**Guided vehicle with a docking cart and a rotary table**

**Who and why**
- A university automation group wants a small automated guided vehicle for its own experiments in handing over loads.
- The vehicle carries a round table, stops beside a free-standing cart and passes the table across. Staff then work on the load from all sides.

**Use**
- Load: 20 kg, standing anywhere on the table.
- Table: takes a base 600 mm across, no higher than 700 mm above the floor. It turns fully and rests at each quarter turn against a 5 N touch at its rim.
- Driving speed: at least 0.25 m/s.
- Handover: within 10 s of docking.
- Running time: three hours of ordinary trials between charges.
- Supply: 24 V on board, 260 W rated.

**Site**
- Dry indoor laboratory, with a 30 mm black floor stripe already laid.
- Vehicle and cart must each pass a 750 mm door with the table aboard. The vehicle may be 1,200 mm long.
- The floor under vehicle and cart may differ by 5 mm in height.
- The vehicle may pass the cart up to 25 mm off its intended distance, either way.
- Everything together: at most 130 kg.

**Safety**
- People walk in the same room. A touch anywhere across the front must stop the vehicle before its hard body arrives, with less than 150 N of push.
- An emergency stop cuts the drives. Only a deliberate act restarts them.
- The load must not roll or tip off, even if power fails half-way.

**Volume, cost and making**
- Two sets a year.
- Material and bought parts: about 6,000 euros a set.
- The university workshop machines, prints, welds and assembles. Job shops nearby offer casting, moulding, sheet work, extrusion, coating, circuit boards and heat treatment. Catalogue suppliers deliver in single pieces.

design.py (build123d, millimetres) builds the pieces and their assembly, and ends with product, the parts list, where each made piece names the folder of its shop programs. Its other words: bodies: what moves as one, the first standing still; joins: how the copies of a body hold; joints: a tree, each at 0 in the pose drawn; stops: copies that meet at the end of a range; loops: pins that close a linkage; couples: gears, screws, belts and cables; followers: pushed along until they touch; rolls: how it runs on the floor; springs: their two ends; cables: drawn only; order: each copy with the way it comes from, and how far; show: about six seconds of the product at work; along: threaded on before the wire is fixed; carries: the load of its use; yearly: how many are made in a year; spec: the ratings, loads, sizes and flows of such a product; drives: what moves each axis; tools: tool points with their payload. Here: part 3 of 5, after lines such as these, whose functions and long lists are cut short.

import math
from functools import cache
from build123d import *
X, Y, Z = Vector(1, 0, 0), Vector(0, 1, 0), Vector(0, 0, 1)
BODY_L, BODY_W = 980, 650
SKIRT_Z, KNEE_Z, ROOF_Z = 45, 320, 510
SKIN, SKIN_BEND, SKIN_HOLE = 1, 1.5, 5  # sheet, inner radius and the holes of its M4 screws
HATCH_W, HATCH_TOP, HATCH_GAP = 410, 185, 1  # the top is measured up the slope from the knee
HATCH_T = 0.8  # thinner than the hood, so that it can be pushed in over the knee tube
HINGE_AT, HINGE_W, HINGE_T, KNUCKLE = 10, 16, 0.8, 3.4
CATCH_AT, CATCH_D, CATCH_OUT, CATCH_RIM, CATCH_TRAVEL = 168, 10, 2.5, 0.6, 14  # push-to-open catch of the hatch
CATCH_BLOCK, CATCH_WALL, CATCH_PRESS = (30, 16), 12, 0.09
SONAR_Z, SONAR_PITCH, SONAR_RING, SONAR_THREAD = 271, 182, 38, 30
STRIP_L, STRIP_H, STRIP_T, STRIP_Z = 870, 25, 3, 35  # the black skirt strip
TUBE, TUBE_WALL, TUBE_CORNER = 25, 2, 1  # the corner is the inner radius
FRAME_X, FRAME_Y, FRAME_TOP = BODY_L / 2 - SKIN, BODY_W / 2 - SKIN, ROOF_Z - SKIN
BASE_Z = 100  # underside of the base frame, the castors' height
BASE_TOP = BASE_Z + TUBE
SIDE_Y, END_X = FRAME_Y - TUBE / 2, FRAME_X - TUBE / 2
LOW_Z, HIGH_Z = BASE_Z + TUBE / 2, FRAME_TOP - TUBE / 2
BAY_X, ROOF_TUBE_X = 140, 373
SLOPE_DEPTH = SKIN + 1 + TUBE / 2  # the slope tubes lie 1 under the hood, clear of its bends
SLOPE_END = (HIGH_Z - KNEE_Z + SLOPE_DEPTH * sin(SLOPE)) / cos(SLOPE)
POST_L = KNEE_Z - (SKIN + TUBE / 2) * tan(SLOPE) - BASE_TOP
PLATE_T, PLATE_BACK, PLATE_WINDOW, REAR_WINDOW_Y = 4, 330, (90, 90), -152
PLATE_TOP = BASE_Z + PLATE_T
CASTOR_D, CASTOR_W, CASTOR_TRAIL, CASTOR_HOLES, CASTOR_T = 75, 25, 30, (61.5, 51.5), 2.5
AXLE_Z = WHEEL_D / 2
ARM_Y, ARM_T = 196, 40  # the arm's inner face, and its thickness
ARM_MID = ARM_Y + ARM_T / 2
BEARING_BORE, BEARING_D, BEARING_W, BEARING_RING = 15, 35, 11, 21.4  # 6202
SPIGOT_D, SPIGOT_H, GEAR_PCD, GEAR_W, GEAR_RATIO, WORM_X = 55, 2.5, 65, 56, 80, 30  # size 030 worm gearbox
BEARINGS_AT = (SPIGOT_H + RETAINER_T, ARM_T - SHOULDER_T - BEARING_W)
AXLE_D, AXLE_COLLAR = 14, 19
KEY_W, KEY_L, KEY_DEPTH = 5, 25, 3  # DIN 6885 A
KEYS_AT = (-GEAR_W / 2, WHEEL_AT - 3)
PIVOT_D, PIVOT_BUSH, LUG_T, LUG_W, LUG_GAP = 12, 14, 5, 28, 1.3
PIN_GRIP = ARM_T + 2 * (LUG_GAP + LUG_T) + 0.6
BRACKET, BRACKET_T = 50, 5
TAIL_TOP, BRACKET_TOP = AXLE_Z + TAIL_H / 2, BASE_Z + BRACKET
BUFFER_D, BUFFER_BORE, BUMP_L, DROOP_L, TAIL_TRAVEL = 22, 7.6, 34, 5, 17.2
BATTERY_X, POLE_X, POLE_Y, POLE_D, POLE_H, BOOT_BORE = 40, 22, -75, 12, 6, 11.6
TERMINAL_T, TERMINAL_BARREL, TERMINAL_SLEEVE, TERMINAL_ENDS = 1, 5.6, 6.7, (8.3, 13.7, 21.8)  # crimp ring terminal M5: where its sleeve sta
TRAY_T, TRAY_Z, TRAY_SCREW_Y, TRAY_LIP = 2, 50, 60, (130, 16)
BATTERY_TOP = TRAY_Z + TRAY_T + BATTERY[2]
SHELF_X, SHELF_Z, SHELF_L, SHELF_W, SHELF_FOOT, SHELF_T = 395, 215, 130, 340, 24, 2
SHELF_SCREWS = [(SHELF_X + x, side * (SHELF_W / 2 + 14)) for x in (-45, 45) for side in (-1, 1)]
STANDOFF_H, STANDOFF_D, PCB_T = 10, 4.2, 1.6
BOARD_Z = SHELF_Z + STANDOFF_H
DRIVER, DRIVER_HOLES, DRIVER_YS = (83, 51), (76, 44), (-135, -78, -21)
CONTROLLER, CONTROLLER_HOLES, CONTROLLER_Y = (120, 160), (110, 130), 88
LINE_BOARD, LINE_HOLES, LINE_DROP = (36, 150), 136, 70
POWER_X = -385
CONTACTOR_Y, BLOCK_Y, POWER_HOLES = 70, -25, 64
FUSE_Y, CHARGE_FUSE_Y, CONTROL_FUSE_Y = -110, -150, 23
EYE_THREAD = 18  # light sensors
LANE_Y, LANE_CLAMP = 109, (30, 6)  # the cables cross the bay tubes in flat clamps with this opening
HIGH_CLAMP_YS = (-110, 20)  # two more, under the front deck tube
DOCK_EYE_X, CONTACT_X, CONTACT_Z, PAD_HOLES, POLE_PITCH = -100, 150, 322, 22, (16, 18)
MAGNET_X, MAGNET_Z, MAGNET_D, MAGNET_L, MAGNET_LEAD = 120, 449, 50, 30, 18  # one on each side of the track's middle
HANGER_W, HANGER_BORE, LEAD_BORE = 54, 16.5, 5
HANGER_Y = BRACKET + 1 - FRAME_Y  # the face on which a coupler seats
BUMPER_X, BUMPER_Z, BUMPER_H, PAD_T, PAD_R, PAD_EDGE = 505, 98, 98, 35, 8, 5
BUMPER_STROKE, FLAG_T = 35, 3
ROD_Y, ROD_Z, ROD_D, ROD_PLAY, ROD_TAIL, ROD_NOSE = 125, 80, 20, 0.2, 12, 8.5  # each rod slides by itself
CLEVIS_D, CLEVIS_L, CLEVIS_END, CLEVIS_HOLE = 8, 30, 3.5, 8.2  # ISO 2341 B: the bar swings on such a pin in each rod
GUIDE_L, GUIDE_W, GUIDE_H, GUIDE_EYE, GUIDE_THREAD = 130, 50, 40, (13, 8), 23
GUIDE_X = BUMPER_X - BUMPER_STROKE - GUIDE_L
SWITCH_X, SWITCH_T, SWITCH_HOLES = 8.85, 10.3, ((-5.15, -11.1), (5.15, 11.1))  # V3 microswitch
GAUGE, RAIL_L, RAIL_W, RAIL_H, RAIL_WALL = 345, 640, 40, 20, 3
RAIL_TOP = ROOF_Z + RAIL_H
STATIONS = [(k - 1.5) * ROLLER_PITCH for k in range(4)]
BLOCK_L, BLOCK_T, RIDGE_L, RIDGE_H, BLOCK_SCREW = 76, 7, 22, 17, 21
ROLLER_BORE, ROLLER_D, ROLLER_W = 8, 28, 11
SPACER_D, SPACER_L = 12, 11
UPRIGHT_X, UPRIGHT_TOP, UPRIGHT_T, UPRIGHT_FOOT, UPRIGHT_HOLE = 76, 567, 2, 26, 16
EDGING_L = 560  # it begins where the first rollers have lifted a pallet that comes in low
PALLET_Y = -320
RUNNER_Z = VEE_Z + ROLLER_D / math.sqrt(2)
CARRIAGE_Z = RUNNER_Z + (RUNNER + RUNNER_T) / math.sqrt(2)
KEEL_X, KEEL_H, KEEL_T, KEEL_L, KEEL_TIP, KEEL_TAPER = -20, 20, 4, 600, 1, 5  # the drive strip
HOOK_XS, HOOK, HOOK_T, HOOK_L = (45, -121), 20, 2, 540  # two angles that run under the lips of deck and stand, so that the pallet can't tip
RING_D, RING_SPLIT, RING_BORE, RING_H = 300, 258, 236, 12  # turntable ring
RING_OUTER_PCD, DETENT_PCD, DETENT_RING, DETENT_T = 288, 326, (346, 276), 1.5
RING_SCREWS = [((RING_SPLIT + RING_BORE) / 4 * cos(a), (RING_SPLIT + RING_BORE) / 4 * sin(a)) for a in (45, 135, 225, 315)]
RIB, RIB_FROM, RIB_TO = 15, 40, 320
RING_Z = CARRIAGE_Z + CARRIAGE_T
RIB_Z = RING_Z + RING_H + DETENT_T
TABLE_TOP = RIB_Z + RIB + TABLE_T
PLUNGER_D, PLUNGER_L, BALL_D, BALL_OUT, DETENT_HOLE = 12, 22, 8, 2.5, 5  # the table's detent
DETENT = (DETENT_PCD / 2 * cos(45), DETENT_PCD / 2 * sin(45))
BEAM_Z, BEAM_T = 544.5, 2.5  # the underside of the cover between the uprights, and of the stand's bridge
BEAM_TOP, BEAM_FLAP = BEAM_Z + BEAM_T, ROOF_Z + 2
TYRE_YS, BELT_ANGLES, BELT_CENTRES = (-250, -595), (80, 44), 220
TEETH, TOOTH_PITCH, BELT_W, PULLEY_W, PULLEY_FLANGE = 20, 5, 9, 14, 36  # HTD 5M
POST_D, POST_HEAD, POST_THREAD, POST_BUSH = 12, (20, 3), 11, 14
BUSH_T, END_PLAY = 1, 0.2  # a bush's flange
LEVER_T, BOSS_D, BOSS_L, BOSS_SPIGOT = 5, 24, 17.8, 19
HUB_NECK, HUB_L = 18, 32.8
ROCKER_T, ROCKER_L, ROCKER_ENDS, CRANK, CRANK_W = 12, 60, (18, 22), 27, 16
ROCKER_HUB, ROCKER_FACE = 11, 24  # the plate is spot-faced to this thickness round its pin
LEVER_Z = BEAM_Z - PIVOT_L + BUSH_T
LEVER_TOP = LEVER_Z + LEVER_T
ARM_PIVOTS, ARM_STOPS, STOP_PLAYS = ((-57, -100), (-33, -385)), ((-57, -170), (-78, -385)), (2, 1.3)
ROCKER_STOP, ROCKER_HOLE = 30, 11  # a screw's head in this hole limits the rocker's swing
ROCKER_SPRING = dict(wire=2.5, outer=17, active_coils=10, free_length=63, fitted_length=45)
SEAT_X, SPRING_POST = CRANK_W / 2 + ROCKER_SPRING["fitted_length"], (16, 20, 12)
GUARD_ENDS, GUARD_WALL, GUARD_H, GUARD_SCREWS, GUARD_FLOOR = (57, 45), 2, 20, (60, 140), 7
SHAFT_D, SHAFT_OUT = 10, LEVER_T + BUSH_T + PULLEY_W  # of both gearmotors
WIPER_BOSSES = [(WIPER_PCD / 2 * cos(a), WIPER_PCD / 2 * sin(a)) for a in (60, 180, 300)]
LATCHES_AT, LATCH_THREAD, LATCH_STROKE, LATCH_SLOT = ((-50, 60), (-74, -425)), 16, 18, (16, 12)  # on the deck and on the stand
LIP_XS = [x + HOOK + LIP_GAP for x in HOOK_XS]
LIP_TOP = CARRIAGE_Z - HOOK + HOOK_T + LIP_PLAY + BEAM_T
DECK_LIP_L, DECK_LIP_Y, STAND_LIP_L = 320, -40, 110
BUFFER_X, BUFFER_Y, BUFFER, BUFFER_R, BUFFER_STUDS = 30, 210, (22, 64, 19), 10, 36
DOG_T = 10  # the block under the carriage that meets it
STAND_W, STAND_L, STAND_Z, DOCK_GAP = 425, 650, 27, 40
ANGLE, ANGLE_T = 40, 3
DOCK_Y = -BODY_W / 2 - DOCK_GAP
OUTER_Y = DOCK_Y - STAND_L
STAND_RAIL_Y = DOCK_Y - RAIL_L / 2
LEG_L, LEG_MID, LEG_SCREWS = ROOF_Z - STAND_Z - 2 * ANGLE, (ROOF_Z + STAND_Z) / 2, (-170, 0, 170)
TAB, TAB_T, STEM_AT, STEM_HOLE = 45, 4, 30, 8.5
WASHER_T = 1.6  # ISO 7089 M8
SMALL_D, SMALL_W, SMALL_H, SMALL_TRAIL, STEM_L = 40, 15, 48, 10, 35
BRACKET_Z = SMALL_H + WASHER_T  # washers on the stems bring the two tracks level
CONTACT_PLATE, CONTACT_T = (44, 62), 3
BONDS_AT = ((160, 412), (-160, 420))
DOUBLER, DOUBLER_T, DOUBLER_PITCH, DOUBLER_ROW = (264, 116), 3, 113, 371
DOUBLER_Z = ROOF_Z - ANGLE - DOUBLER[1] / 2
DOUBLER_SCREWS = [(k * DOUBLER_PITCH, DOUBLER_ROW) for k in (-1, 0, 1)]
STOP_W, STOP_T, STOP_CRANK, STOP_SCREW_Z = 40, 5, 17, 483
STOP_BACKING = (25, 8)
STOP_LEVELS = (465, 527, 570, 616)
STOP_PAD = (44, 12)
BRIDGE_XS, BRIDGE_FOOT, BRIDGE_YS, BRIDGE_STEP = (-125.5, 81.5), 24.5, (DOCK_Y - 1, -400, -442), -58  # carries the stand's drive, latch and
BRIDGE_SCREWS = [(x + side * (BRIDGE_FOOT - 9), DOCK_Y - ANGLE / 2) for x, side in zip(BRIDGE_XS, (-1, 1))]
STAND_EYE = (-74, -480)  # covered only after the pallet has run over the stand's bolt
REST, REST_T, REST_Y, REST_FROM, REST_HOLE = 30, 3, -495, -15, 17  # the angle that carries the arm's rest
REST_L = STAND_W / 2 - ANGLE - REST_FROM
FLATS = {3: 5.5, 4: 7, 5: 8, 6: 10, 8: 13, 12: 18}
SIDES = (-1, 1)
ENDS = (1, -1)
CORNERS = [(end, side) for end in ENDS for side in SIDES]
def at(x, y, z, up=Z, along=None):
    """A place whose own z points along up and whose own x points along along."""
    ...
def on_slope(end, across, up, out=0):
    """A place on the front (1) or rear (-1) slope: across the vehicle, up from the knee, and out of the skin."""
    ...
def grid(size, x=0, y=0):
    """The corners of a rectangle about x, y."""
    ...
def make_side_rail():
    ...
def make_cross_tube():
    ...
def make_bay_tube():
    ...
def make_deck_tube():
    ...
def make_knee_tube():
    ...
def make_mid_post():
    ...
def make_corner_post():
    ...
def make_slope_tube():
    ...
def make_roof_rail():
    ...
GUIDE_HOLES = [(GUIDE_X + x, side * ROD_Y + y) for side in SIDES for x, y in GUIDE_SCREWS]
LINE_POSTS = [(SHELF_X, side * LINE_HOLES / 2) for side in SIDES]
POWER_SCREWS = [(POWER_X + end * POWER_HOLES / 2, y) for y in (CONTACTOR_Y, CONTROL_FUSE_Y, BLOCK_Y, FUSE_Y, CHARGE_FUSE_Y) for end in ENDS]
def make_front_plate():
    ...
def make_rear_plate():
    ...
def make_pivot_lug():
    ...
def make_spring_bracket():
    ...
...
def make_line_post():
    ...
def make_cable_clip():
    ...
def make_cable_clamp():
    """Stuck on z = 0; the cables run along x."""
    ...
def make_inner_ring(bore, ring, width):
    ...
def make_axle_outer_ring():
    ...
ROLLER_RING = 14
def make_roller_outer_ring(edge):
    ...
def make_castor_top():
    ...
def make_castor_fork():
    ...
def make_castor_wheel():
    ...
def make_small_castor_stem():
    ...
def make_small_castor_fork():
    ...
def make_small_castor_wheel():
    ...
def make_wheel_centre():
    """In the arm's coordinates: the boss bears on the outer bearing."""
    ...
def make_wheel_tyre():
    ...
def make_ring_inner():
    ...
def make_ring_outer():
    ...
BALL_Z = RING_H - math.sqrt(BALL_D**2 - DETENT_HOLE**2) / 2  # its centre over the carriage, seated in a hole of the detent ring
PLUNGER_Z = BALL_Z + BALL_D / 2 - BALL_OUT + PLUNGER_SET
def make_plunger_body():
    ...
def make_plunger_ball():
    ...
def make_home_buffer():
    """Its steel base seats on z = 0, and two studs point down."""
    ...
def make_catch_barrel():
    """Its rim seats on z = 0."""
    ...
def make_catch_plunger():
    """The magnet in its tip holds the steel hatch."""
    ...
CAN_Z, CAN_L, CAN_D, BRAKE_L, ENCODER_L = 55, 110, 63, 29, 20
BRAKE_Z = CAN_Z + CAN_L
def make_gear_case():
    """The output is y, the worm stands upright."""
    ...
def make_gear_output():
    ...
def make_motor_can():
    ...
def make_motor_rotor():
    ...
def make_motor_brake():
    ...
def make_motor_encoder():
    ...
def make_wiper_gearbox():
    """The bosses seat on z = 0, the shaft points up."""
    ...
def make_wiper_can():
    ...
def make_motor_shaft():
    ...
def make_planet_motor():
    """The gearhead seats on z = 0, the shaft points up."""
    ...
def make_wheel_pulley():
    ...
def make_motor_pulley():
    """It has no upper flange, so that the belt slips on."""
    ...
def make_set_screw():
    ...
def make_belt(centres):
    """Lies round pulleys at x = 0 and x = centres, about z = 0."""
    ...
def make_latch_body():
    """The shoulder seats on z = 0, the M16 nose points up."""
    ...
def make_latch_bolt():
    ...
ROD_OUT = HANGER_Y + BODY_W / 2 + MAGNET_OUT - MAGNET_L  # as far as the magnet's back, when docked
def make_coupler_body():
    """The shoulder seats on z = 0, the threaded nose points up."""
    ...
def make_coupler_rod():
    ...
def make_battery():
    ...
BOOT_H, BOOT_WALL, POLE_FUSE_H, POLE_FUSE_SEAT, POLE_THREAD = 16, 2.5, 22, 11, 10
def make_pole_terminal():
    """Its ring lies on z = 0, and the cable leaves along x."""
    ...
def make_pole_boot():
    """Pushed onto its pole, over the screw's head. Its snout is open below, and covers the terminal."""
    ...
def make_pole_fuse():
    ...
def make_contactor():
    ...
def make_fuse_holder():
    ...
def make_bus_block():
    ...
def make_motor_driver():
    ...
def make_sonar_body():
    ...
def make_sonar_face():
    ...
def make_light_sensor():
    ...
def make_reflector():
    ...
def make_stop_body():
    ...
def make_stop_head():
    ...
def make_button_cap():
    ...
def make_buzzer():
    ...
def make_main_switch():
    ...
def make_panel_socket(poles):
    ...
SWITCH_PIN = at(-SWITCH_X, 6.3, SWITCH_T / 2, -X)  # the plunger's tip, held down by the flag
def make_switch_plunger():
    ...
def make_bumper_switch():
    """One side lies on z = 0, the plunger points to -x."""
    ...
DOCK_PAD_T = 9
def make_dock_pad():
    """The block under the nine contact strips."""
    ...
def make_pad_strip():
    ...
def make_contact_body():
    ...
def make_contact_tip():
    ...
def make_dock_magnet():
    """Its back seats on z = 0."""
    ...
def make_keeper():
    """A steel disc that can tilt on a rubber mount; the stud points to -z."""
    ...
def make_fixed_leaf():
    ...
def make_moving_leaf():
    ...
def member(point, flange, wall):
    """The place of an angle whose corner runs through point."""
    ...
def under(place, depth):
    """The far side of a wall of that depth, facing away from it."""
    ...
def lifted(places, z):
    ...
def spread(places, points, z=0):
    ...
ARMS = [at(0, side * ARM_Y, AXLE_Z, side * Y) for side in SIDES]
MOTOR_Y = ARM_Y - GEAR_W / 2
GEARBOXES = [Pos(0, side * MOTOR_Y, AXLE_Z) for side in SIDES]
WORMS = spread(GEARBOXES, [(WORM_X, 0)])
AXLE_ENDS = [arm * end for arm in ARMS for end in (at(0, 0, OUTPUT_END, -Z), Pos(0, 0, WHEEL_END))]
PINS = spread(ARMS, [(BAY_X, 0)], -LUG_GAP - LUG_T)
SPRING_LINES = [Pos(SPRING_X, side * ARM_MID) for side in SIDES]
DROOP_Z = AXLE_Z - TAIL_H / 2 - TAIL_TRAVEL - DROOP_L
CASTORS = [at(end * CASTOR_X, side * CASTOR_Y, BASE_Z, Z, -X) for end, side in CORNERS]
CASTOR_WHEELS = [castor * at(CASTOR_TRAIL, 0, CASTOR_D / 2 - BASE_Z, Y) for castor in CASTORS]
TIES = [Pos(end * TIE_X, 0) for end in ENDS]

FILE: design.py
RODS = [at(GUIDE_X, side * ROD_Y, ROD_Z, X) for side in SIDES]
BUMPER = at(BUMPER_X, 0, BUMPER_Z, X)
CLEVISES = [Pos(GUIDE_X + CLEVIS_AT, side * ROD_Y, ROD_Z) for side in SIDES]
BUMPER_SWITCHES = [at(GUIDE_X + SWITCH_X, side * ROD_Y - GUIDE_W / 2, ROD_Z, -Y) for side in SIDES]
HINGE = on_slope(1, 0, HINGE_AT)
CATCH = on_slope(1, 0, CATCH_AT, -HATCH_T - CATCH_OUT)
DOCK_EYE = at(DOCK_EYE_X, -BODY_W / 2, CONTACT_Z, -Y)
CLIPS = [at(x, y, FRAME_TOP, -Z) for x, y in CLIPS_AT]
LINE_SENSOR = at(SHELF_X, 0, BASE_Z - LINE_DROP, -Z)
FLANKS = [at(x, side * BODY_W / 2, z, side * Y) for side in SIDES for x, z in FLANK_SCREWS]
TRAY_SCREWS = grid((2 * BAY_X, 2 * TRAY_SCREW_Y))
DOCK_PAD = at(CONTACT_X, -BODY_W / 2, CONTACT_Z, -Y)
COUPLERS = [at(x, HANGER_Y, z, -Y) for x, z in MAGNETS_AT]
MAGNETS = lifted(COUPLERS, ROD_OUT)
POLES = [(i * POLE_PITCH[0], j * POLE_PITCH[1]) for i in (-1, 0, 1) for j in (-1, 0, 1)]
BATTERY_POLES = [at(end * BATTERY_X + side * POLE_X, POLE_Y, BATTERY_TOP, Z, Y) for end in SIDES for side in SIDES]  # the first is the plus of the 24 V
TERMINALS = lifted(BATTERY_POLES[1:], POLE_H)
CLAMPS = [
    *[Pos(end * BAY_X, side * LANE_Y, BASE_TOP) for end, side in CORNERS],
    *[Pos(BAY_X, side * MOTOR_Y, BASE_TOP) for side in SIDES],
    *[at(GAUGE / 2, y, FRAME_TOP - TUBE, -Z) for y in HIGH_CLAMP_YS],
]

BLOCKS = [Pos(end * GAUGE / 2, middle + y, RAIL_TOP) for middle in (0, STAND_RAIL_Y) for end in ENDS for y in STATIONS]
BLOCK_SCREWS = spread(BLOCKS, [(0, side * BLOCK_SCREW) for side in SIDES])
ROLLERS = [block * on_ridge(side) for block in BLOCKS for side in SIDES]

# The two friction drives: the deck's, then the stand's.
STUDS, ROCKERS, MOTORS = lifted(BELT_LINES, LEVER_TOP), lifted(ROCKER_LINES, LEVER_TOP), lifted(MOTOR_LINES, LEVER_Z)
WIPER, PLANET = MOTORS
MOTOR_PULLEYS = lifted(MOTORS, LEVER_T + BUSH_T)
BELTS = lifted(STUDS, BUSH_T + PULLEY_W / 2)
PINCH_ROLLERS = spread(ROCKERS, [(-ROCKER_L, 0)], BUSH_T + ROCKER_T)
PIVOTS, STOP_PINS = [[at(x, y, BEAM_Z, -Z) for x, y in points] for points in (ARM_PIVOTS, ARM_STOPS)]
SPRING_SEATS = [rocker * at(SEAT_X, -CRANK, BUSH_T + ROCKER_T / 2, -X) for rocker in ROCKERS]
LATCHES = [Pos(x, y, BEAM_Z) for x, y in LATCHES_AT]
HOME_BUFFER = Pos(BUFFER_X, BUFFER_Y + BUFFER[1] / 2, BEAM_TOP)
PALLET_EYE = Pos(*STAND_EYE, BEAM_TOP)


def bushed(places, length):
    """A flanged bush in each end of a bore that starts at these places."""
    return [place * end for place in places for end in (at(0, 0, 0, -Z), Pos(0, 0, length))]


PALLET = Pos(0, PALLET_Y)
RIB_WAYS = [X, Y, -X, -Y]
STAND_ENDS = {1: DOCK_Y, -1: OUTER_Y}
STAND_FEET = [(end, STAND_ENDS[side] - side * ANGLE / 2) for end, side in CORNERS]
SMALL_CASTORS = [at(end * (STAND_W / 2 + STEM_AT), y, SMALL_H, Z, end * X) for end, y in STAND_FEET]
SMALL_WHEELS = [castor * at(SMALL_TRAIL, 0, SMALL_D / 2 - SMALL_H, Y) for castor in SMALL_CASTORS]
CONTACT = at(CONTACT_X, DOCK_Y + SKIN, CONTACT_Z, Y)
BONDS, KEEPERS, DOCK_FIXINGS = [[at(x, DOCK_Y + SKIN, z, Y) for x, z in points] for points in (BONDS_AT, MAGNETS_AT, DOCK_SCREWS + DOUBLER_SCREWS)]
REST_BOLT = Pos(0, REST_Y - REST_HOLE, ROOF_Z)
BRIDGE_FEET = spread([Pos()], BRIDGE_SCREWS, ROOF_Z + BEAM_T)
STOP_SCREW = at(0, OUTER_Y - STOP_T, STOP_SCREW_Z, -Y)

AT = {
    # frame
    "Side rail": [at(0, side * SIDE_Y, LOW_Z, side * Y) for side in SIDES],
    "Cross tube": [at(end * END_X, 0, LOW_Z, end * X) for end in ENDS] + [at(end * ROOF_TUBE_X, 0, HIGH_Z, Z, Y) for end in ENDS],
    "Bay tube": [at(end * BAY_X, 0, LOW_Z, Z, Y) for end in ENDS],
    "Deck tube": [at(end * GAUGE / 2, 0, HIGH_Z, Z, Y) for end in ENDS],
    "Knee tube": [on_slope(end, 0, TUBE / 2, -SKIN - TUBE / 2) for end in ENDS],
    "Corner post": [at(end * END_X, side * SIDE_Y, BASE_TOP + POST_L / 2, end * Y, Z) for end, side in CORNERS],
    "Mid post": [at(end * GAUGE / 2, side * SIDE_Y, (LOW_Z + HIGH_Z) / 2, Y, Z) for end, side in CORNERS],
    "Slope tube": [on_slope(end, end * side * SIDE_Y, (TUBE + SLOPE_END) / 2, -SLOPE_DEPTH) * at(0, 0, 0, X) for end, side in CORNERS],
    "Roof rail": [at(0, side * SIDE_Y, HIGH_Z, side * Y, -side * X) for side in SIDES],
    "Front plate": [Pos(0, 0, BASE_Z)],
    "Rear plate": [at(0, 0, BASE_Z, Z, -X)],
    "Pivot lug": [at(BAY_X, side * ARM_MID + k * (ARM_T / 2 + LUG_GAP + LUG_T / 2) + LUG_T / 2, AXLE_Z, -Y) for side in SIDES for k in SIDES],
    "Spring bracket": [member((TUBE / 2 - BAY_X, side * ARM_MID, BRACKET_TOP), X, -Z) for side in SIDES],
    "Magnet hanger": [member((x, HANGER_Y, FRAME_TOP - TUBE), -Z, -Y) for x, _ in MAGNETS_AT],
    "Catch block": [on_slope(1, 0, CATCH_AT - CATCH_WALL + CATCH_BLOCK_L / 2, -CATCH_DEPTH) * at(0, 0, 0, -X, Y)],
    "Skin rivet nut": lifted(HOOD_SCREWS + FLANKS, -SKIN) + spread([Pos()], UPRIGHT_SCREWS, FRAME_TOP),
    "Frame rivet nut": spread([Pos()], TRAY_SCREWS, BASE_TOP) + spread([Pos()], RAIL_SCREWS, FRAME_TOP),
    # castors
    "Castor top": CASTORS,
    "Castor fork": CASTORS,
    "Castor wheel": CASTOR_WHEELS,
    "Castor bolt": spread(CASTORS, grid(CASTOR_HOLES), PLATE_T),
    "Castor nut": [under(hole, CASTOR_T) for hole in spread(CASTORS, grid(CASTOR_HOLES))],
    # wheel drives
    "Drive arm": ARMS,
    "Arm bush": [arm * place for arm in ARMS for place in (at(BAY_X, 0, 0, -Z), Pos(BAY_X, 0, ARM_T))],
    "Axle": ARMS,
    "Axle inner ring": [arm * Pos(0, 0, z) for arm in ARMS for z in BEARINGS_AT],
    "Axle outer ring": [arm * Pos(0, 0, z) for arm in ARMS for z in BEARINGS_AT],
    "Bearing retainer": lifted(ARMS, SPIGOT_H),
    "Axle key": [arm * at(AXLE_D / 2 - KEY_DEPTH, 0, z, X, Z) for arm in ARMS for z in KEYS_AT],
    "Gear case": GEARBOXES,
    "Gear output": GEARBOXES,
    "Motor can": lifted(WORMS, CAN_Z),
    "Motor rotor": WORMS,
    "Motor brake": lifted(WORMS, BRAKE_Z),
    "Motor encoder": lifted(WORMS, BRAKE_Z + BRAKE_L),
    "Gearbox screw": spread(ARMS, GEAR_SCREWS, ARM_T),
    "Wheel centre": ARMS,
    "Wheel tyre": ARMS,
    "Axle washer": AXLE_ENDS,
    "Axle screw": lifted(AXLE_ENDS, END_WASHER),
    "Pivot pin": PINS,
    "Pivot clip": lifted(PINS, PIN_GRIP + 0.02),
    "Wheel spring": lifted(SPRING_LINES, TAIL_TOP),
    "Spring bolt": lifted(SPRING_LINES, BRACKET_TOP),
    "Spring bolt nut": [under(place, BRACKET_T) for place in lifted(SPRING_LINES, BRACKET_TOP)],
    "Bump stop": lifted(SPRING_LINES, TAIL_TOP + TAIL_TRAVEL),
    "Droop stop": lifted(SPRING_LINES, DROOP_Z),
    "Droop washer": lifted(SPRING_LINES, DROOP_Z - WASHER_T),
    "Droop nut": [under(place, WASHER_T) for place in lifted(SPRING_LINES, DROOP_Z)],
    # supply
    "Battery tray": [Pos()],
    "Battery divider": [at(-TRAY_T / 2, 0, TRAY_Z + TRAY_T + TRAY_LIP[1] / 2, X)],
    "Tray screw": spread([Pos()], TRAY_SCREWS, BASE_TOP + TRAY_T),
    "Battery": [Pos(end * BATTERY_X, 0, TRAY_Z + TRAY_T) for end in ENDS],
    "Pole fuse": BATTERY_POLES[:1],
    "Pole screw": lifted(BATTERY_POLES[:1], POLE_FUSE_SEAT),
    "Pole terminal": TERMINALS,
    "Terminal screw": lifted(TERMINALS, TERMINAL_T),
    "Pole boot": BATTERY_POLES[1:],
    "Battery clamp": [Pos(0, 0, BATTERY_TOP + TUBE / 2)],
    "Tie rod": lifted(TIES, BATTERY_TOP + TUBE + 9),
    "Tie nut": lifted(TIES, BASE_TOP + TRAY_T) + [under(tie, -BASE_TOP) for tie in TIES],
    "Clamp nut": lifted(TIES, BATTERY_TOP + TUBE),
    "Contactor": [Pos(POWER_X, CONTACTOR_Y, PLATE_TOP)],
    "Fuse holder": [Pos(POWER_X, FUSE_Y, PLATE_TOP)],
    "Charge fuse": [Pos(POWER_X, CHARGE_FUSE_Y, PLATE_TOP)],
    "Control fuse": [Pos(POWER_X, CONTROL_FUSE_Y, PLATE_TOP)],
    "Bus block": [Pos(POWER_X, BLOCK_Y, PLATE_TOP)],
    "Power screw": spread([Pos()], POWER_SCREWS, PLATE_TOP + 4),
    "Stop button": [ESTOP],
    "Stop button head": [ESTOP],
    "Push button": BUTTONS,
    "Push button cap": BUTTONS,
    "Buzzer": [BUZZER],
    "Main switch": [MAIN_SWITCH],
    "Switch nut": [under(place, SKIN) for place in (ESTOP, MAIN_SWITCH, BUZZER, *BUTTONS)],
    "Charge socket": [CHARGE_SOCKET],
    "Link socket": [LINK_SOCKET],
    "Socket nut": [under(place, SKIN) for place in (CHARGE_SOCKET, LINK_SOCKET)],
    # controls
    "Electronics tray": [Pos()],
    "Electronics screw": spread([Pos()], SHELF_SCREWS, PLATE_TOP + SHELF_T),
    "Board post": spread([Pos()], BOARD_POSTS, SHELF_Z - SHELF_T),
    "Motor driver": [Pos(SHELF_X, y, BOARD_Z) for y in DRIVER_YS[:2]],
    "Transfer driver": [Pos(SHELF_X, DRIVER_YS[2], BOARD_Z)],
    "Controller board": [Pos(SHELF_X, CONTROLLER_Y, BOARD_Z)],
    "Board screw": spread([Pos()], BOARD_POSTS, BOARD_Z + PCB_T),
    "Line board": [LINE_SENSOR],
    "Line post": spread([Pos()], LINE_POSTS, BASE_Z - LINE_DROP),
    "Line screw": spread([Pos()], LINE_POSTS, PLATE_TOP) + [at(x, y, BASE_Z - LINE_DROP - PCB_T, -Z) for x, y in LINE_POSTS],
    "Range sensor": SONARS,
    "Range sensor face": SONARS,
    "Range sensor nut": [under(place, SKIN) for place in SONARS],
    "Light sensor": DECK_EYES + [PALLET_EYE],
    "Dock sensor": [DOCK_EYE],
    "Light sensor nut": [under(place, SKIN) for place in DECK_EYES] + [under(PALLET_EYE, BEAM_T), under(DOCK_EYE, SKIN)],
    "Cable clip": CLIPS,
    "Clip screw": [under(clip, SKIN) for clip in CLIPS],
    "Clip nut": lifted(CLIPS, 2),
    "Cable clamp": CLAMPS,
    # skin
    "Hood": [Pos()],
    "Hatch": [on_slope(1, 0, (HINGE_AT + HATCH_GAP / 2 + HATCH_TOP) / 2, -HATCH_T)],
    "Fixed leaf": [HINGE],
    "Moving leaf": [HINGE],
    "Catch barrel": [CATCH],
    "Catch plunger": [CATCH],
    "Hood screw": HOOD_SCREWS,
    "Right panel": [at(0, -FRAME_Y, 0, -Y)],
    "Left panel": [at(0, BODY_W / 2, 0, -Y)],
    "Skirt strip": [at(0, side * FRAME_Y, STRIP_Z + STRIP_H / 2, -side * Y) for side in SIDES],
    "Flank screw": FLANKS,
    "Dock pad": [DOCK_PAD],
    "Dock pad strip": spread([DOCK_PAD], POLES, DOCK_PAD_T),
    "Dock pad screw": [at(x, -FRAME_Y, z, Y) for x, z in PAD_SCREWS],
    "Dock magnet": MAGNETS,
    "Coupler body": COUPLERS,
    "Coupler rod": COUPLERS,
    "Coupler nut": lifted(COUPLERS, BRACKET_T),
    "Lead bush": spread(COUPLERS, [(MAGNET_LEAD, 0)], BRACKET_T),
    # bumper
    "Bumper guide": [Pos(GUIDE_X, side * ROD_Y, ROD_Z) for side in SIDES],
    "Guide screw": spread([Pos()], GUIDE_HOLES, PLATE_TOP),
    "Bumper switch": BUMPER_SWITCHES,
    "Switch plunger": [switch * SWITCH_PIN for switch in BUMPER_SWITCHES],
    "Switch screw": spread(BUMPER_SWITCHES, SWITCH_HOLES, SWITCH_T),
    "Bumper plate": lifted([BUMPER], TUBE),
    "Bumper bar": [at(BUMPER_X + TUBE / 2, 0, ROD_Z, X)],
    "Bumper pad": [BUMPER],
    "Number plate": lifted([BUMPER], PAD_T),
    "Bumper rod": RODS,
    "Clevis pin": lifted(CLEVISES, TUBE / 2),
    "Split pin": [pin * at(0, CLEVIS_D / 2, TUBE / 2 + CLEVIS_END - CLEVIS_L, Y) for pin in CLEVISES],
    "Rod screw": [under(rod, FLAG_T) for rod in RODS],
    "Bumper flag": lifted(RODS, -FLAG_T),
    "Bumper spring": lifted(RODS, GUIDE_EYE[1]),
    # rails and rollers
    "Deck rail": [at(end * GAUGE / 2, 0, ROOF_Z + RAIL_H / 2, Z, Y) for end in ENDS],
    "Rail screw": spread([Pos()], RAIL_SCREWS, ROOF_Z + RAIL_WALL),
    "Deck block": BLOCKS[:8],
    "Stand block": BLOCKS[8:],
    "Block screw": lifted(BLOCK_SCREWS, BLOCK_T),
    "Block rivet nut": BLOCK_SCREWS,
    "Roller spacer": ROLLERS,
    "Roller inner ring": lifted(ROLLERS, SPACER_L),
    "Roller outer ring": lifted(ROLLERS, SPACER_L),
    "Roller screw": lifted(ROLLERS, SPACER_L + ROLLER_W),
    "Upright": [at(end * UPRIGHT_X, 0, ROOF_Z, Z, end * X) for end in ENDS],
    "Edging": [at(end * (UPRIGHT_X + UPRIGHT_T / 2), (RAIL_L - EDGING_L) / 2, UPRIGHT_TOP, Z, Y) for end in ENDS],
    "Upright screw": spread([Pos()], UPRIGHT_SCREWS, ROOF_Z + UPRIGHT_T),
    "Drive beam": [Pos()],
    "Deck lip": [at(LIP_XS[0], DECK_LIP_Y, LIP_TOP, -Z, -Y)],
    "Outer lip": [at(LIP_XS[1], DECK_LIP_Y, LIP_TOP, -Z, -Y)],
    "Home buffer": [HOME_BUFFER],
    "Buffer nut": [under(place, BEAM_T) for place in spread([HOME_BUFFER], BUFFER_HOLES)],
    # friction drives
    "Rocker": lifted(ROCKERS, BUSH_T),
    "Rocker bush": bushed(lifted(ROCKERS, BUSH_T), ROCKER_HUB),
    "Rocker pin": ROCKERS,
    "Rocker stop": spread(ROCKERS, [(-ROCKER_STOP, 0)]),
    "Pinch spacer": PINCH_ROLLERS,
    "Pinch inner ring": lifted(PINCH_ROLLERS, SPACER_L),
    "Pinch outer ring": lifted(PINCH_ROLLERS, SPACER_L),
    "Pinch screw": lifted(PINCH_ROLLERS, SPACER_L + ROLLER_W),
    "Deck arm": [Pos(0, 0, LEVER_Z)],
    "Stand arm": [Pos(0, 0, LEVER_Z)],
    "Spring post": [rocker * at(SEAT_X + SPRING_POST[2] / 2, -CRANK, SPRING_POST[0] / 2, -X, Z) for rocker in ROCKERS],
    "Pivot boss": lifted(PIVOTS, BUSH_T + END_PLAY),
    "Pivot bush": bushed(lifted(PIVOTS, BUSH_T + END_PLAY), BOSS_L + LEVER_T),
    "Pivot post": PIVOTS,
    "Pivot screw": [under(post, BEAM_T) for posts in zip(PIVOTS, STOP_PINS) for post in posts],
    "Stop pin": STOP_PINS,
    "Rocker spring": SPRING_SEATS,
    "Seat screw": SPRING_SEATS,
    "Crank screw": [under(seat, -ROCKER_SPRING["fitted_length"]) for seat in SPRING_SEATS],
    "Friction hub": lifted(STUDS, BUSH_T),
    "Friction tyre": lifted(STUDS, BUSH_T + TYRE_SEAT),
    "Wheel pulley": lifted(STUDS, BUSH_T),
    "Hub bush": bushed(lifted(STUDS, BUSH_T), HUB_L),
    "Wheel stud": STUDS,
    "Stud screw": [under(post, LEVER_T) for posts in zip(STUDS, ROCKERS) for post in posts],
    "Deck gearbox": [WIPER],
    "Deck motor": [WIPER],
    "Deck motor shaft": [WIPER],
    "Deck motor screw": spread([WIPER], WIPER_BOSSES, LEVER_T),
    "Stand motor": [PLANET],
    "Stand motor shaft": [PLANET],
    "Stand motor screw": spread([PLANET], PLANET_HOLES, LEVER_T),
    "Deck pulley": MOTOR_PULLEYS[:1],
    "Stand pulley": MOTOR_PULLEYS[1:],
    "Pulley screw": [pulley * at(SHAFT_D, 0, PULLEY_W / 2, X) for pulley in MOTOR_PULLEYS],
    "Deck belt": BELTS[:1],
    "Stand belt": BELTS[1:],
    "Belt guard": [Pos(0, 0, LEVER_TOP)],
    "Guard screw": spread(STUDS[1:], [(x, 0) for x in GUARD_SCREWS], GUARD_FLOOR),
    "Latch body": LATCHES,
    "Latch bolt": LATCHES,
    "Latch nut": lifted(LATCHES, BEAM_T),
    # carriage and table
    "Carriage plate": lifted([PALLET], CARRIAGE_Z),
    "Runner": [member((end * GAUGE / 2, PALLET_Y, RUNNER_Z), (X + Z).normalized(), (Z - X).normalized()) for end in ENDS],
    "Drive strip": [at(KEEL_X + KEEL_T / 2, PALLET_Y, CARRIAGE_Z - KEEL_H / 2, X)],
    "Hook strip": [member((x, PALLET_Y, CARRIAGE_Z - HOOK), X, Z) for x in HOOK_XS],
    "Home dog": [PALLET * Pos(BUFFER_X, BUFFER_Y - DOG_T / 2, CARRIAGE_Z - KEEL_H / 2)],
    "Inner ring": lifted([PALLET], RING_Z),
    "Outer ring": lifted([PALLET], RING_Z),
    "Ring screw": [at(x, PALLET_Y + y, CARRIAGE_Z, -Z) for x, y in RING_SCREWS],
    "Detent body": spread([PALLET], [DETENT], RING_Z + PLUNGER_Z),
    "Detent ball": spread([PALLET], [DETENT], RING_Z + BALL_Z),
    "Detent nut": [PALLET * at(*DETENT, CARRIAGE_Z, -Z), PALLET * Pos(*DETENT, RING_Z)],
    "Detent ring": lifted([PALLET], RING_Z + RING_H),
    "Table": [at(0, PALLET_Y, TABLE_TOP, -Z)],
    "Table rib": [PALLET * at(*(way * (RIB_FROM + RIB_TO) / 2 + Z * (RIB_Z + RIB / 2)), -Z, way) for way in RIB_WAYS],

    "Table screw": [PALLET * at(*(way * RING_OUTER_PCD / 2 + Z * (RING_Z + 1)), -Z) for way in RIB_WAYS],
    # stand
    "Stand side": [member((end * STAND_W / 2, DOCK_Y - STAND_L / 2, z), -end * X, wall) for z, wall in ((STAND_Z, Z), (ROOF_Z, -Z)) for end in ENDS],
    "Stand end": [member((0, OUTER_Y, STAND_Z), Y, Z)],
    "Stop end": [member((0, OUTER_Y, ROOF_Z), Y, -Z)],
    "Dock sill": [member((0, DOCK_Y, STAND_Z), -Y, Z)],
    "Dock head": [member((0, DOCK_Y, ROOF_Z), -Y, -Z)],
    "Outer leg": [member((end * STAND_W / 2, OUTER_Y, LEG_MID), -end * X, Y) for end in ENDS],
    "Dock leg": [member((end * STAND_W / 2, DOCK_Y, LEG_MID), -end * X, -Y) for end in ENDS],
    "Castor bracket": [member((end * STAND_W / 2, y, BRACKET_Z), end * X, Z) for end, y in STAND_FEET],
    "Arm rest": [member((REST_FROM + REST_L / 2, REST_Y, ROOF_Z), -Y, -Z)],
    "Rest bolt": [Pos(0, REST_Y - REST_HOLE, LEVER_Z - 5.6)],
    "Rest nut": [REST_BOLT, under(REST_BOLT, REST_T)],
    "Bridge": [Pos()],
    "Stand lip": [at(x, BRIDGE_YS[0] - 2 - STAND_LIP_L / 2, LIP_TOP, -Z, -Y) for x in LIP_XS],
    "Bridge screw": BRIDGE_FEET,
    "Bridge nut": [under(foot, BEAM_T + ANGLE_T) for foot in BRIDGE_FEET],
    "Stand rail": [at(end * GAUGE / 2, STAND_RAIL_Y, ROOF_Z + RAIL_H / 2, Z, Y) for end in ENDS],
    "Stand castor stem": SMALL_CASTORS,
    "Stand castor fork": SMALL_CASTORS,
    "Stand castor wheel": SMALL_WHEELS,
    "Stem nut": lifted(SMALL_CASTORS, WASHER_T + TAB_T),
    "Stem washer": SMALL_CASTORS,
    "Dock panel": [at(0, DOCK_Y + SKIN, 0, -Y)],
    "Dock screw": DOCK_FIXINGS,
    "Dock nut": [under(place, SKIN + ANGLE_T) for place in DOCK_FIXINGS],
    "Doubler": [at(0, DOCK_Y, DOUBLER_Z, -Y)],
    "Bond screw": BONDS,
    "Bond nut": [under(bond, SKIN) for bond in BONDS],
    "Contact plate": [under(CONTACT, SKIN)],
    "Dock contact": [CONTACT],
    "Dock contact tip": spread([CONTACT], POLES),
    "Contact nut": [under(CONTACT, SKIN + CONTACT_T)],
    "Reflector": [at(DOCK_EYE_X, DOCK_Y + SKIN, CONTACT_Z, Y)],
    "Keeper": KEEPERS,
    "Keeper nut": [under(keeper, SKIN + DOUBLER_T) for keeper in KEEPERS],
    "End stop": [Pos(0, OUTER_Y)],
    "Stop rib": [at(-STOP_T / 2, OUTER_Y - STOP_CRANK - STOP_T, STOP_LEVELS[3], X, Z)],
    "Stop backing": [at(0, OUTER_Y + ANGLE_T + STOP_BACKING[1] / 2, STOP_SCREW_Z, Y)],
    "Stop pad": [at(0, OUTER_Y - STOP_CRANK, STOP_LEVELS[3] - STOP_PAD[0] / 2, Y)],
    "Stop screw": lifted([STOP_SCREW], WASHER_T),
    "Stop washer": [STOP_SCREW],
}


if __name__ == "__main__":
    assembly = Compound(children=[
        *[place * make_side_rail() for place in AT["Side rail"]],  # Side rail
        *[place * make_cross_tube() for place in AT["Cross tube"]],  # Cross tube
        *[place * make_bay_tube() for place in AT["Bay tube"]],  # Bay tube
        *[place * make_deck_tube() for place in AT["Deck tube"]],  # Deck tube
        *[place * make_knee_tube() for place in AT["Knee tube"]],  # Knee tube
        *[place * make_corner_post() for place in AT["Corner post"]],  # Corner post
        *[place * make_mid_post() for place in AT["Mid post"]],  # Mid post
        *[place * make_slope_tube() for place in AT["Slope tube"]],  # Slope tube
        *[place * make_roof_rail() for place in AT["Roof rail"]],  # Roof rail
        *[place * make_front_plate() for place in AT["Front plate"]],  # Front plate
        *[place * make_rear_plate() for place in AT["Rear plate"]],  # Rear plate
        *[place * make_pivot_lug() for place in AT["Pivot lug"]],  # Pivot lug
        *[place * make_spring_bracket() for place in AT["Spring bracket"]],  # Spring bracket
        *[place * make_magnet_hanger() for place in AT["Magnet hanger"]],  # Magnet hanger
        *[place * make_catch_block() for place in AT["Catch block"]],  # Catch block
        *[place * make_rivet_nut(4) for place in AT["Skin rivet nut"]],  # Skin rivet nut
        *[place * make_rivet_nut(5) for place in AT["Frame rivet nut"]],  # Frame rivet nut
        *[place * make_castor_top() for place in AT["Castor top"]],  # Castor top
        *[place * make_castor_fork() for place in AT["Castor fork"]],  # Castor fork
        *[place * make_castor_wheel() for place in AT["Castor wheel"]],  # Castor wheel
        *[place * make_cap_screw(8, 20) for place in AT["Castor bolt"]],  # Castor bolt
        *[place * make_lock_nut(8) for place in AT["Castor nut"]],  # Castor nut
        *[place * make_drive_arm() for place in AT["Drive arm"]],  # Drive arm
        *[place * make_bush(PIVOT_D, 12, 20) for place in AT["Arm bush"]],  # Arm bush
        *[place * make_axle() for place in AT["Axle"]],  # Axle
        *[place * make_inner_ring(BEARING_BORE, BEARING_RING, BEARING_W) for place in AT["Axle inner ring"]],  # Axle inner ring
        *[place * make_axle_outer_ring() for place in AT["Axle outer ring"]],  # Axle outer ring
        *[place * make_bearing_retainer() for place in AT["Bearing retainer"]],  # Bearing retainer
        *[place * make_key() for place in AT["Axle key"]],  # Axle key
        *[place * make_gear_case() for place in AT["Gear case"]],  # Gear case
        *[place * make_gear_output() for place in AT["Gear output"]],  # Gear output
        *[place * make_motor_can() for place in AT["Motor can"]],  # Motor can
        *[place * make_motor_rotor() for place in AT["Motor rotor"]],  # Motor rotor
        *[place * make_motor_brake() for place in AT["Motor brake"]],  # Motor brake
        *[place * make_motor_encoder() for place in AT["Motor encoder"]],  # Motor encoder
        *[place * make_cap_screw(6, 50) for place in AT["Gearbox screw"]],  # Gearbox screw
        *[place * make_wheel_centre() for place in AT["Wheel centre"]],  # Wheel centre
        *[place * make_wheel_tyre() for place in AT["Wheel tyre"]],  # Wheel tyre
        *[place * make_washer(6.4, 20, END_WASHER) for place in AT["Axle washer"]],  # Axle washer
        *[place * make_cap_screw(6, 16) for place in AT["Axle screw"]],  # Axle screw
        *[place * make_pivot_pin() for place in AT["Pivot pin"]],  # Pivot pin
        *[place * make_e_clip() for place in AT["Pivot clip"]],  # Pivot clip
        *[place * make_wheel_spring() for place in AT["Wheel spring"]],  # Wheel spring
        *[place * make_hex_bolt(8, 120) for place in AT["Spring bolt"]],  # Spring bolt
        *[place * make_nut(8) for place in AT["Spring bolt nut"]],  # Spring bolt nut
        *[place * make_bump_stop() for place in AT["Bump stop"]],  # Bump stop
        *[place * make_droop_stop() for place in AT["Droop stop"]],  # Droop stop
        *[place * make_washer(8.4, 16, WASHER_T) for place in AT["Droop washer"]],  # Droop washer
        *[place * make_lock_nut(8) for place in AT["Droop nut"]],  # Droop nut
        *[place * make_battery_tray() for place in AT["Battery tray"]],  # Battery tray
        *[place * make_battery_divider() for place in AT["Battery divider"]],  # Battery divider
        *[place * make_button_screw(5, 16) for place in AT["Tray screw"]],  # Tray screw
        *[place * make_battery() for place in AT["Battery"]],  # Battery
        *[place * make_pole_fuse() for place in AT["Pole fuse"]],  # Pole fuse
        *[place * make_cap_screw(5, 12) for place in AT["Pole screw"]],  # Pole screw
        *[place * make_pole_terminal() for place in AT["Pole terminal"]],  # Pole terminal
        *[place * make_cap_screw(5, 8) for place in AT["Terminal screw"]],  # Terminal screw
        *[place * make_pole_boot() for place in AT["Pole boot"]],  # Pole boot
        *[place * make_battery_clamp() for place in AT["Battery clamp"]],  # Battery clamp
        *[place * make_tie_rod() for place in AT["Tie rod"]],  # Tie rod
        *[place * make_nut(6) for place in AT["Tie nut"]],  # Tie nut
        *[place * make_lock_nut(6) for place in AT["Clamp nut"]],  # Clamp nut
        *[place * make_contactor() for place in AT["Contactor"]],  # Contactor
        *[place * make_fuse_holder() for place in AT["Fuse holder"]],  # Fuse holder
        *[place * make_fuse_holder() for place in AT["Charge fuse"]],  # Charge fuse
        *[place * make_fuse_holder() for place in AT["Control fuse"]],  # Control fuse
        *[place * make_bus_block() for place in AT["Bus block"]],  # Bus block
        *[place * make_cap_screw(4, 10) for place in AT["Power screw"]],  # Power screw
        *[place * make_stop_body() for place in AT["Stop button"]],  # Stop button
        *[place * make_stop_head() for place in AT["Stop button head"]],  # Stop button head
        *[place * make_stop_body() for place in AT["Push button"]],  # Push button
        *[place * make_button_cap() for place in AT["Push button cap"]],  # Push button cap
        *[place * make_buzzer() for place in AT["Buzzer"]],  # Buzzer
        *[place * make_main_switch() for place in AT["Main switch"]],  # Main switch
        *[place * make_panel_nut(22, 27) for place in AT["Switch nut"]],  # Switch nut
        *[place * make_panel_socket(2) for place in AT["Charge socket"]],  # Charge socket
        *[place * make_panel_socket(4) for place in AT["Link socket"]],  # Link socket
        *[place * make_panel_nut(16, 19) for place in AT["Socket nut"]],  # Socket nut
        *[place * make_electronics_tray() for place in AT["Electronics tray"]],  # Electronics tray
        *[place * make_cap_screw(4, 8) for place in AT["Electronics screw"]],  # Electronics screw
        *[place * make_board_post() for place in AT["Board post"]],  # Board post
        *[place * make_motor_driver() for place in AT["Motor driver"]],  # Motor driver
        *[place * make_motor_driver() for place in AT["Transfer driver"]],  # Transfer driver
        *[place * make_controller_board() for place in AT["Controller board"]],  # Controller board
        *[place * make_cap_screw(3, 6) for place in AT["Board screw"]],  # Board screw
        *[place * make_line_board() for place in AT["Line board"]],  # Line board
        *[place * make_line_post() for place in AT["Line post"]],  # Line post
        *[place * make_cap_screw(4, 10) for place in AT["Line screw"]],  # Line screw
        *[place * make_sonar_body() for place in AT["Range sensor"]],  # Range sensor
        *[place * make_sonar_face() for place in AT["Range sensor face"]],  # Range sensor face
        *[place * make_panel_nut(SONAR_THREAD, 36) for place in AT["Range sensor nut"]],  # Range sensor nut
        *[place * make_light_sensor() for place in AT["Light sensor"]],  # Light sensor
        *[place * make_light_sensor() for place in AT["Dock sensor"]],  # Dock sensor
        *[place * make_panel_nut(EYE_THREAD, 22) for place in AT["Light sensor nut"]],  # Light sensor nut
        *[place * make_cable_clip() for place in AT["Cable clip"]],  # Cable clip
        *[place * make_button_screw(4, 10) for place in AT["Clip screw"]],  # Clip screw
        *[place * make_lock_nut(4) for place in AT["Clip nut"]],  # Clip nut
        *[place * make_cable_clamp() for place in AT["Cable clamp"]],  # Cable clamp
        *[place * make_hood() for place in AT["Hood"]],  # Hood
        *[place * make_hatch() for place in AT["Hatch"]],  # Hatch
        *[place * make_fixed_leaf() for place in AT["Fixed leaf"]],  # Fixed leaf
        *[place * make_moving_leaf() for place in AT["Moving leaf"]],  # Moving leaf
        *[place * make_catch_barrel() for place in AT["Catch barrel"]],  # Catch barrel
        *[place * make_catch_plunger() for place in AT["Catch plunger"]],  # Catch plunger
        *[place * make_button_screw(4, 12) for place in AT["Hood screw"]],  # Hood screw
        *[place * make_right_panel() for place in AT["Right panel"]],  # Right panel
        *[place * make_left_panel() for place in AT["Left panel"]],  # Left panel
        *[place * make_skirt_strip() for place in AT["Skirt strip"]],  # Skirt strip
        *[place * make_button_screw(4, 12) for place in AT["Flank screw"]],  # Flank screw
        *[place * make_dock_pad() for place in AT["Dock pad"]],  # Dock pad
        *[place * make_pad_strip() for place in AT["Dock pad strip"]],  # Dock pad strip
        *[place * make_button_screw(4, 8) for place in AT["Dock pad screw"]],  # Dock pad screw
        *[place * make_dock_magnet() for place in AT["Dock magnet"]],  # Dock magnet
        *[place * make_coupler_body() for place in AT["Coupler body"]],  # Coupler body
        *[place * make_coupler_rod() for place in AT["Coupler rod"]],  # Coupler rod
        *[place * make_panel_nut(16, 19) for place in AT["Coupler nut"]],  # Coupler nut
        *[place * make_bush(LEAD_BORE, BRACKET_T + BUSH_T, 10) for place in AT["Lead bush"]],  # Lead bush
        *[place * make_bumper_guide() for place in AT["Bumper guide"]],  # Bumper guide
        *[place * make_cap_screw(6, 25) for place in AT["Guide screw"]],  # Guide screw
        *[place * make_bumper_switch() for place in AT["Bumper switch"]],  # Bumper switch
        *[place * make_switch_plunger() for place in AT["Switch plunger"]],  # Switch plunger
        *[place * make_cap_screw(3, 20) for place in AT["Switch screw"]],  # Switch screw
        *[place * make_bumper_plate() for place in AT["Bumper plate"]],  # Bumper plate
        *[place * make_bumper_bar() for place in AT["Bumper bar"]],  # Bumper bar
        *[place * make_bumper_pad() for place in AT["Bumper pad"]],  # Bumper pad
        *[place * make_number_plate() for place in AT["Number plate"]],  # Number plate
        *[place * make_bumper_rod() for place in AT["Bumper rod"]],  # Bumper rod
        *[place * make_clevis_pin() for place in AT["Clevis pin"]],  # Clevis pin
        *[place * make_split_pin() for place in AT["Split pin"]],  # Split pin
        *[place * make_button_screw(6, 12) for place in AT["Rod screw"]],  # Rod screw
        *[place * make_bumper_flag() for place in AT["Bumper flag"]],  # Bumper flag
        *[place * make_bumper_spring() for place in AT["Bumper spring"]],  # Bumper spring
        *[place * make_deck_rail() for place in AT["Deck rail"]],  # Deck rail
        *[place * make_cap_screw(5, 20) for place in AT["Rail screw"]],  # Rail screw
        *[place * make_roller_block() for place in AT["Deck block"]],  # Deck block
        *[place * make_roller_block() for place in AT["Stand block"]],  # Stand block
        *[place * make_sunk_screw(5, 20) for place in AT["Block screw"]],  # Block screw
        *[place * make_rivet_nut(5) for place in AT["Block rivet nut"]],  # Block rivet nut
        *[place * make_roller_spacer() for place in AT["Roller spacer"]],  # Roller spacer
        *[place * make_inner_ring(ROLLER_BORE, ROLLER_RING, ROLLER_W) for place in AT["Roller inner ring"]],  # Roller inner ring
        *[place * make_roller_outer_ring(2.5) for place in AT["Roller outer ring"]],  # Roller outer ring
        *[place * make_button_screw(8, 30) for place in AT["Roller screw"]],  # Roller screw
        *[place * make_upright() for place in AT["Upright"]],  # Upright
        *[place * make_edging() for place in AT["Edging"]],  # Edging
        *[place * make_button_screw(4, 16) for place in AT["Upright screw"]],  # Upright screw
        *[place * make_drive_beam() for place in AT["Drive beam"]],  # Drive beam
        *[place * make_deck_lip() for place in AT["Deck lip"]],  # Deck lip
        *[place * make_outer_lip() for place in AT["Outer lip"]],  # Outer lip
        *[place * make_home_buffer() for place in AT["Home buffer"]],  # Home buffer
        *[place * make_nut(5) for place in AT["Buffer nut"]],  # Buffer nut
        *[place * make_rocker() for place in AT["Rocker"]],  # Rocker
        *[place * make_bush(POST_D, 6, 20) for place in AT["Rocker bush"]],  # Rocker bush
        *[place * make_rocker_pin() for place in AT["Rocker pin"]],  # Rocker pin
        *[place * make_cap_screw(5, 8) for place in AT["Rocker stop"]],  # Rocker stop
        *[place * make_roller_spacer() for place in AT["Pinch spacer"]],  # Pinch spacer
        *[place * make_inner_ring(ROLLER_BORE, ROLLER_RING, ROLLER_W) for place in AT["Pinch inner ring"]],  # Pinch inner ring
        *[place * make_roller_outer_ring(0.3) for place in AT["Pinch outer ring"]],  # Pinch outer ring
        *[place * make_button_screw(8, 30) for place in AT["Pinch screw"]],  # Pinch screw
        *[place * make_deck_arm() for place in AT["Deck arm"]],  # Deck arm
        *[place * make_stand_arm() for place in AT["Stand arm"]],  # Stand arm
        *[place * make_spring_post() for place in AT["Spring post"]],  # Spring post
        *[place * make_pivot_boss() for place in AT["Pivot boss"]],  # Pivot boss
        *[place * make_bush(POST_D, 10, 20) for place in AT["Pivot bush"]],  # Pivot bush
        *[place * make_pivot_post() for place in AT["Pivot post"]],  # Pivot post
        *[place * make_button_screw(6, 12) for place in AT["Pivot screw"]],  # Pivot screw
        *[place * make_pivot_post() for place in AT["Stop pin"]],  # Stop pin
        *[place * make_rocker_spring() for place in AT["Rocker spring"]],  # Rocker spring
        *[place * make_cap_screw(6, 12) for place in AT["Seat screw"]],  # Seat screw
        *[place * make_cap_screw(6, 12) for place in AT["Crank screw"]],  # Crank screw
        *[place * make_friction_hub() for place in AT["Friction hub"]],  # Friction hub
        *[place * make_friction_tyre() for place in AT["Friction tyre"]],  # Friction tyre
        *[place * make_wheel_pulley() for place in AT["Wheel pulley"]],  # Wheel pulley
        *[place * make_bush(POST_D, 10, 20) for place in AT["Hub bush"]],  # Hub bush
        *[place * make_wheel_stud() for place in AT["Wheel stud"]],  # Wheel stud
        *[place * make_button_screw(6, 12) for place in AT["Stud screw"]],  # Stud screw
        *[place * make_wiper_gearbox() for place in AT["Deck gearbox"]],  # Deck gearbox
        *[place * make_wiper_can() for place in AT["Deck motor"]],  # Deck motor
        *[place * make_motor_shaft() for place in AT["Deck motor shaft"]],  # Deck motor shaft
        *[place * make_button_screw(6, 16) for place in AT["Deck motor screw"]],  # Deck motor screw
        *[place * make_planet_motor() for place in AT["Stand motor"]],  # Stand motor
        *[place * make_motor_shaft() for place in AT["Stand motor shaft"]],  # Stand motor shaft
        *[place * make_button_screw(5, 12) for place in AT["Stand motor screw"]],  # Stand motor screw
        *[place * make_motor_pulley() for place in AT["Deck pulley"]],  # Deck pulley
        *[place * make_motor_pulley() for place in AT["Stand pulley"]],  # Stand pulley
        *[place * make_set_screw() for place in AT["Pulley screw"]],  # Pulley screw
        *[place * make_belt(BELT_CENTRES) for place in AT["Deck belt"]],  # Deck belt
        *[place * make_belt(BELT_CENTRES) for place in AT["Stand belt"]],  # Stand belt
        *[place * make_belt_guard() for place in AT["Belt guard"]],  # Belt guard
        *[place * make_cap_screw(4, 12) for place in AT["Guard screw"]],  # Guard screw
        *[place * make_latch_body() for place in AT["Latch body"]],  # Latch body
        *[place * make_latch_bolt() for place in AT["Latch bolt"]],  # Latch bolt
        *[place * make_panel_nut(16, 19) for place in AT["Latch nut"]],  # Latch nut
        *[place * make_carriage_plate() for place in AT["Carriage plate"]],  # Carriage plate
        *[place * make_runner() for place in AT["Runner"]],  # Runner
        *[place * make_drive_strip() for place in AT["Drive strip"]],  # Drive strip
        *[place * make_hook_strip() for place in AT["Hook strip"]],  # Hook strip
        *[place * make_home_dog() for place in AT["Home dog"]],  # Home dog
        *[place * make_ring_inner() for place in AT["Inner ring"]],  # Inner ring
        *[place * make_ring_outer() for place in AT["Outer ring"]],  # Outer ring
        *[place * make_button_screw(5, 12) for place in AT["Ring screw"]],  # Ring screw
        *[place * make_plunger_body() for place in AT["Detent body"]],  # Detent body
        *[place * make_plunger_ball() for place in AT["Detent ball"]],  # Detent ball
        *[place * make_panel_nut(PLUNGER_D, FLATS[PLUNGER_D], PLUNGER_D / 2) for place in AT["Detent nut"]],  # Detent nut
        *[place * make_detent_ring() for place in AT["Detent ring"]],  # Detent ring
        *[place * make_table() for place in AT["Table"]],  # Table
        *[place * make_table_rib() for place in AT["Table rib"]],  # Table rib
        *[place * make_sunk_screw(4, 20) for place in AT["Table screw"]],  # Table screw
        *[place * make_stand_side() for place in AT["Stand side"]],  # Stand side
        *[place * make_stand_end() for place in AT["Stand end"]],  # Stand end
        *[place * make_stop_end() for place in AT["Stop end"]],  # Stop end
        *[place * make_dock_sill() for place in AT["Dock sill"]],  # Dock sill
        *[place * make_dock_head() for place in AT["Dock head"]],  # Dock head
        *[place * make_outer_leg() for place in AT["Outer leg"]],  # Outer leg
        *[place * make_dock_leg() for place in AT["Dock leg"]],  # Dock leg
        *[place * make_castor_bracket() for place in AT["Castor bracket"]],  # Castor bracket
        *[place * make_arm_rest() for place in AT["Arm rest"]],  # Arm rest
        *[place * make_hex_bolt(8, 20) for place in AT["Rest bolt"]],  # Rest bolt
        *[place * make_panel_nut(8, FLATS[8]) for place in AT["Rest nut"]],  # Rest nut
        *[place * make_bridge() for place in AT["Bridge"]],  # Bridge
        *[place * make_stand_lip() for place in AT["Stand lip"]],  # Stand lip
        *[place * make_button_screw(6, 16) for place in AT["Bridge screw"]],  # Bridge screw
        *[place * make_lock_nut(6) for place in AT["Bridge nut"]],  # Bridge nut
        *[place * make_stand_rail() for place in AT["Stand rail"]],  # Stand rail
        *[place * make_small_castor_stem() for place in AT["Stand castor stem"]],  # Stand castor stem
        *[place * make_small_castor_fork() for place in AT["Stand castor fork"]],  # Stand castor fork
        *[place * make_small_castor_wheel() for place in AT["Stand castor wheel"]],  # Stand castor wheel
        *[place * make_lock_nut(8) for place in AT["Stem nut"]],  # Stem nut
        *[place * make_washer(8.4, 16, WASHER_T) for place in AT["Stem washer"]],  # Stem washer
        *[place * make_dock_panel() for place in AT["Dock panel"]],  # Dock panel
        *[place * make_button_screw(4, 10) for place in AT["Dock screw"]],  # Dock screw
        *[place * make_lock_nut(4) for place in AT["Dock nut"]],  # Dock nut
        *[place * make_doubler() for place in AT["Doubler"]],  # Doubler
        *[place * make_button_screw(4, 8) for place in AT["Bond screw"]],  # Bond screw
        *[place * make_nut(4) for place in AT["Bond nut"]],  # Bond nut
        *[place * make_contact_plate() for place in AT["Contact plate"]],  # Contact plate
        *[place * make_contact_body() for place in AT["Dock contact"]],  # Dock contact
        *[place * make_contact_tip() for place in AT["Dock contact tip"]],  # Dock contact tip
        *[place * make_panel_nut(12, 16) for place in AT["Contact nut"]],  # Contact nut
        *[place * make_reflector() for place in AT["Reflector"]],  # Reflector
        *[place * make_keeper() for place in AT["Keeper"]],  # Keeper
        *[place * make_lock_nut(6) for place in AT["Keeper nut"]],  # Keeper nut
        *[place * make_end_stop() for place in AT["End stop"]],  # End stop
        *[place * make_stop_rib() for place in AT["Stop rib"]],  # Stop rib
        *[place * make_stop_backing() for place in AT["Stop backing"]],  # Stop backing
        *[place * make_stop_pad() for place in AT["Stop pad"]],  # Stop pad
        *[place * make_button_screw(6, 16) for place in AT["Stop screw"]],  # Stop screw
        *[place * make_washer(6.4, 12, WASHER_T) for place in AT["Stop washer"]],  # Stop washer
    ])


# ================================================================ product
STEEL, SHEET, TURNED = "mild steel S235", "steel DC01", "free-cutting steel 11SMnPb30"
RED, YELLOW, OLIVE, BLACK = "#b3200e paint", "#e0b400 paint", "#6b5a14 paint", "black paint"
CASTOR = "plate castor, swivelling, wheel 75 x 25 polyurethane, 75 kg"
SMALL_CASTOR = "swivel castor 40 x 15 rubber, stem M8 x 35, 25 kg"
GEARMOTOR = "DC motor 24 V 100 W 3100 rpm with worm gearbox size 030, 80:1, spring brake 1 N m and encoder"
WHEEL = "drive wheel 150 x 40, rubber on a cast aluminium centre, keyed bore 14, 120 kg"
WIPER_MOTOR = "wiper-type worm gear motor 24 V 25 W, 38 rpm, 2.5 N m, shaft 10"
PLANET_MOTOR = "DC planetary gear motor 24 V 25 W, 38 rpm, 2.5 N m, with spring brake, shaft 10"
ROLLER = "track roller ball bearing 8 x 28 x 11, sealed"
PINCH_ROLLER = "track roller ball bearing 8 x 28 x 11, cylindrical tread, sealed"
SMALL_BUSH = "flanged plain bush 12 x 14 x 10, flange 20, plastic"
MOTOR_PULLEY = "timing pulley HTD 5M, 20 teeth, 9 mm belt, one flange, no hub, bore 10, with set screw hole"
TURNTABLE = "turntable ring ball bearing 300 x 236 x 12, aluminium, 150 kg"
PLUNGER = "sprung ball detent screw M12 x 22, slotted, light spring, 10 to 20 N"
MICROSWITCH = "microswitch V3 with pin plunger, changeover, 5 A"
SOLENOID = "solenoid bolt 24 V 12 W, stroke 18, spring extended, with a switch that closes when it is out"
CYLINDER = "electric cylinder 28 x 220, 24 V 12 W, 200 N, 20 mm/s, stroke 100, self-locking to 600 N, with position control and settable force cut-off"
HATCH_CATCH = "push-to-open catch 10 x 40 with magnetic tip, 10 N, stroke 14, press-in"
PUSH_BUTTON = "push button, momentary, panel hole 22, 1 NO, 3 A"
SONAR = "ultrasonic range sensor M30, 5 V, 0.15 to 3 m"
STOP_BUTTON = "emergency stop mushroom switch, latching, panel hole 22, 1 NC, 3 A"
PIANO_HINGE = "piano hinge 16 x 0.8, 410 long, steel, undrilled"
DOCK_CONTACT = "sprung docking contact M12, 9 poles, 24 V 10 A, stroke 5"
CONTACT_PAD = "docking contact pad, 9 poles, 24 V 10 A"


def made(name, material, finish, folder=None):
    return {name: {"folder": folder or name.lower().replace(" ", "_"), "material": material, "finish": finish}}


def standard(name, code, finish="zinc steel"):
    return {name: {"bought": code, "finish": finish}}
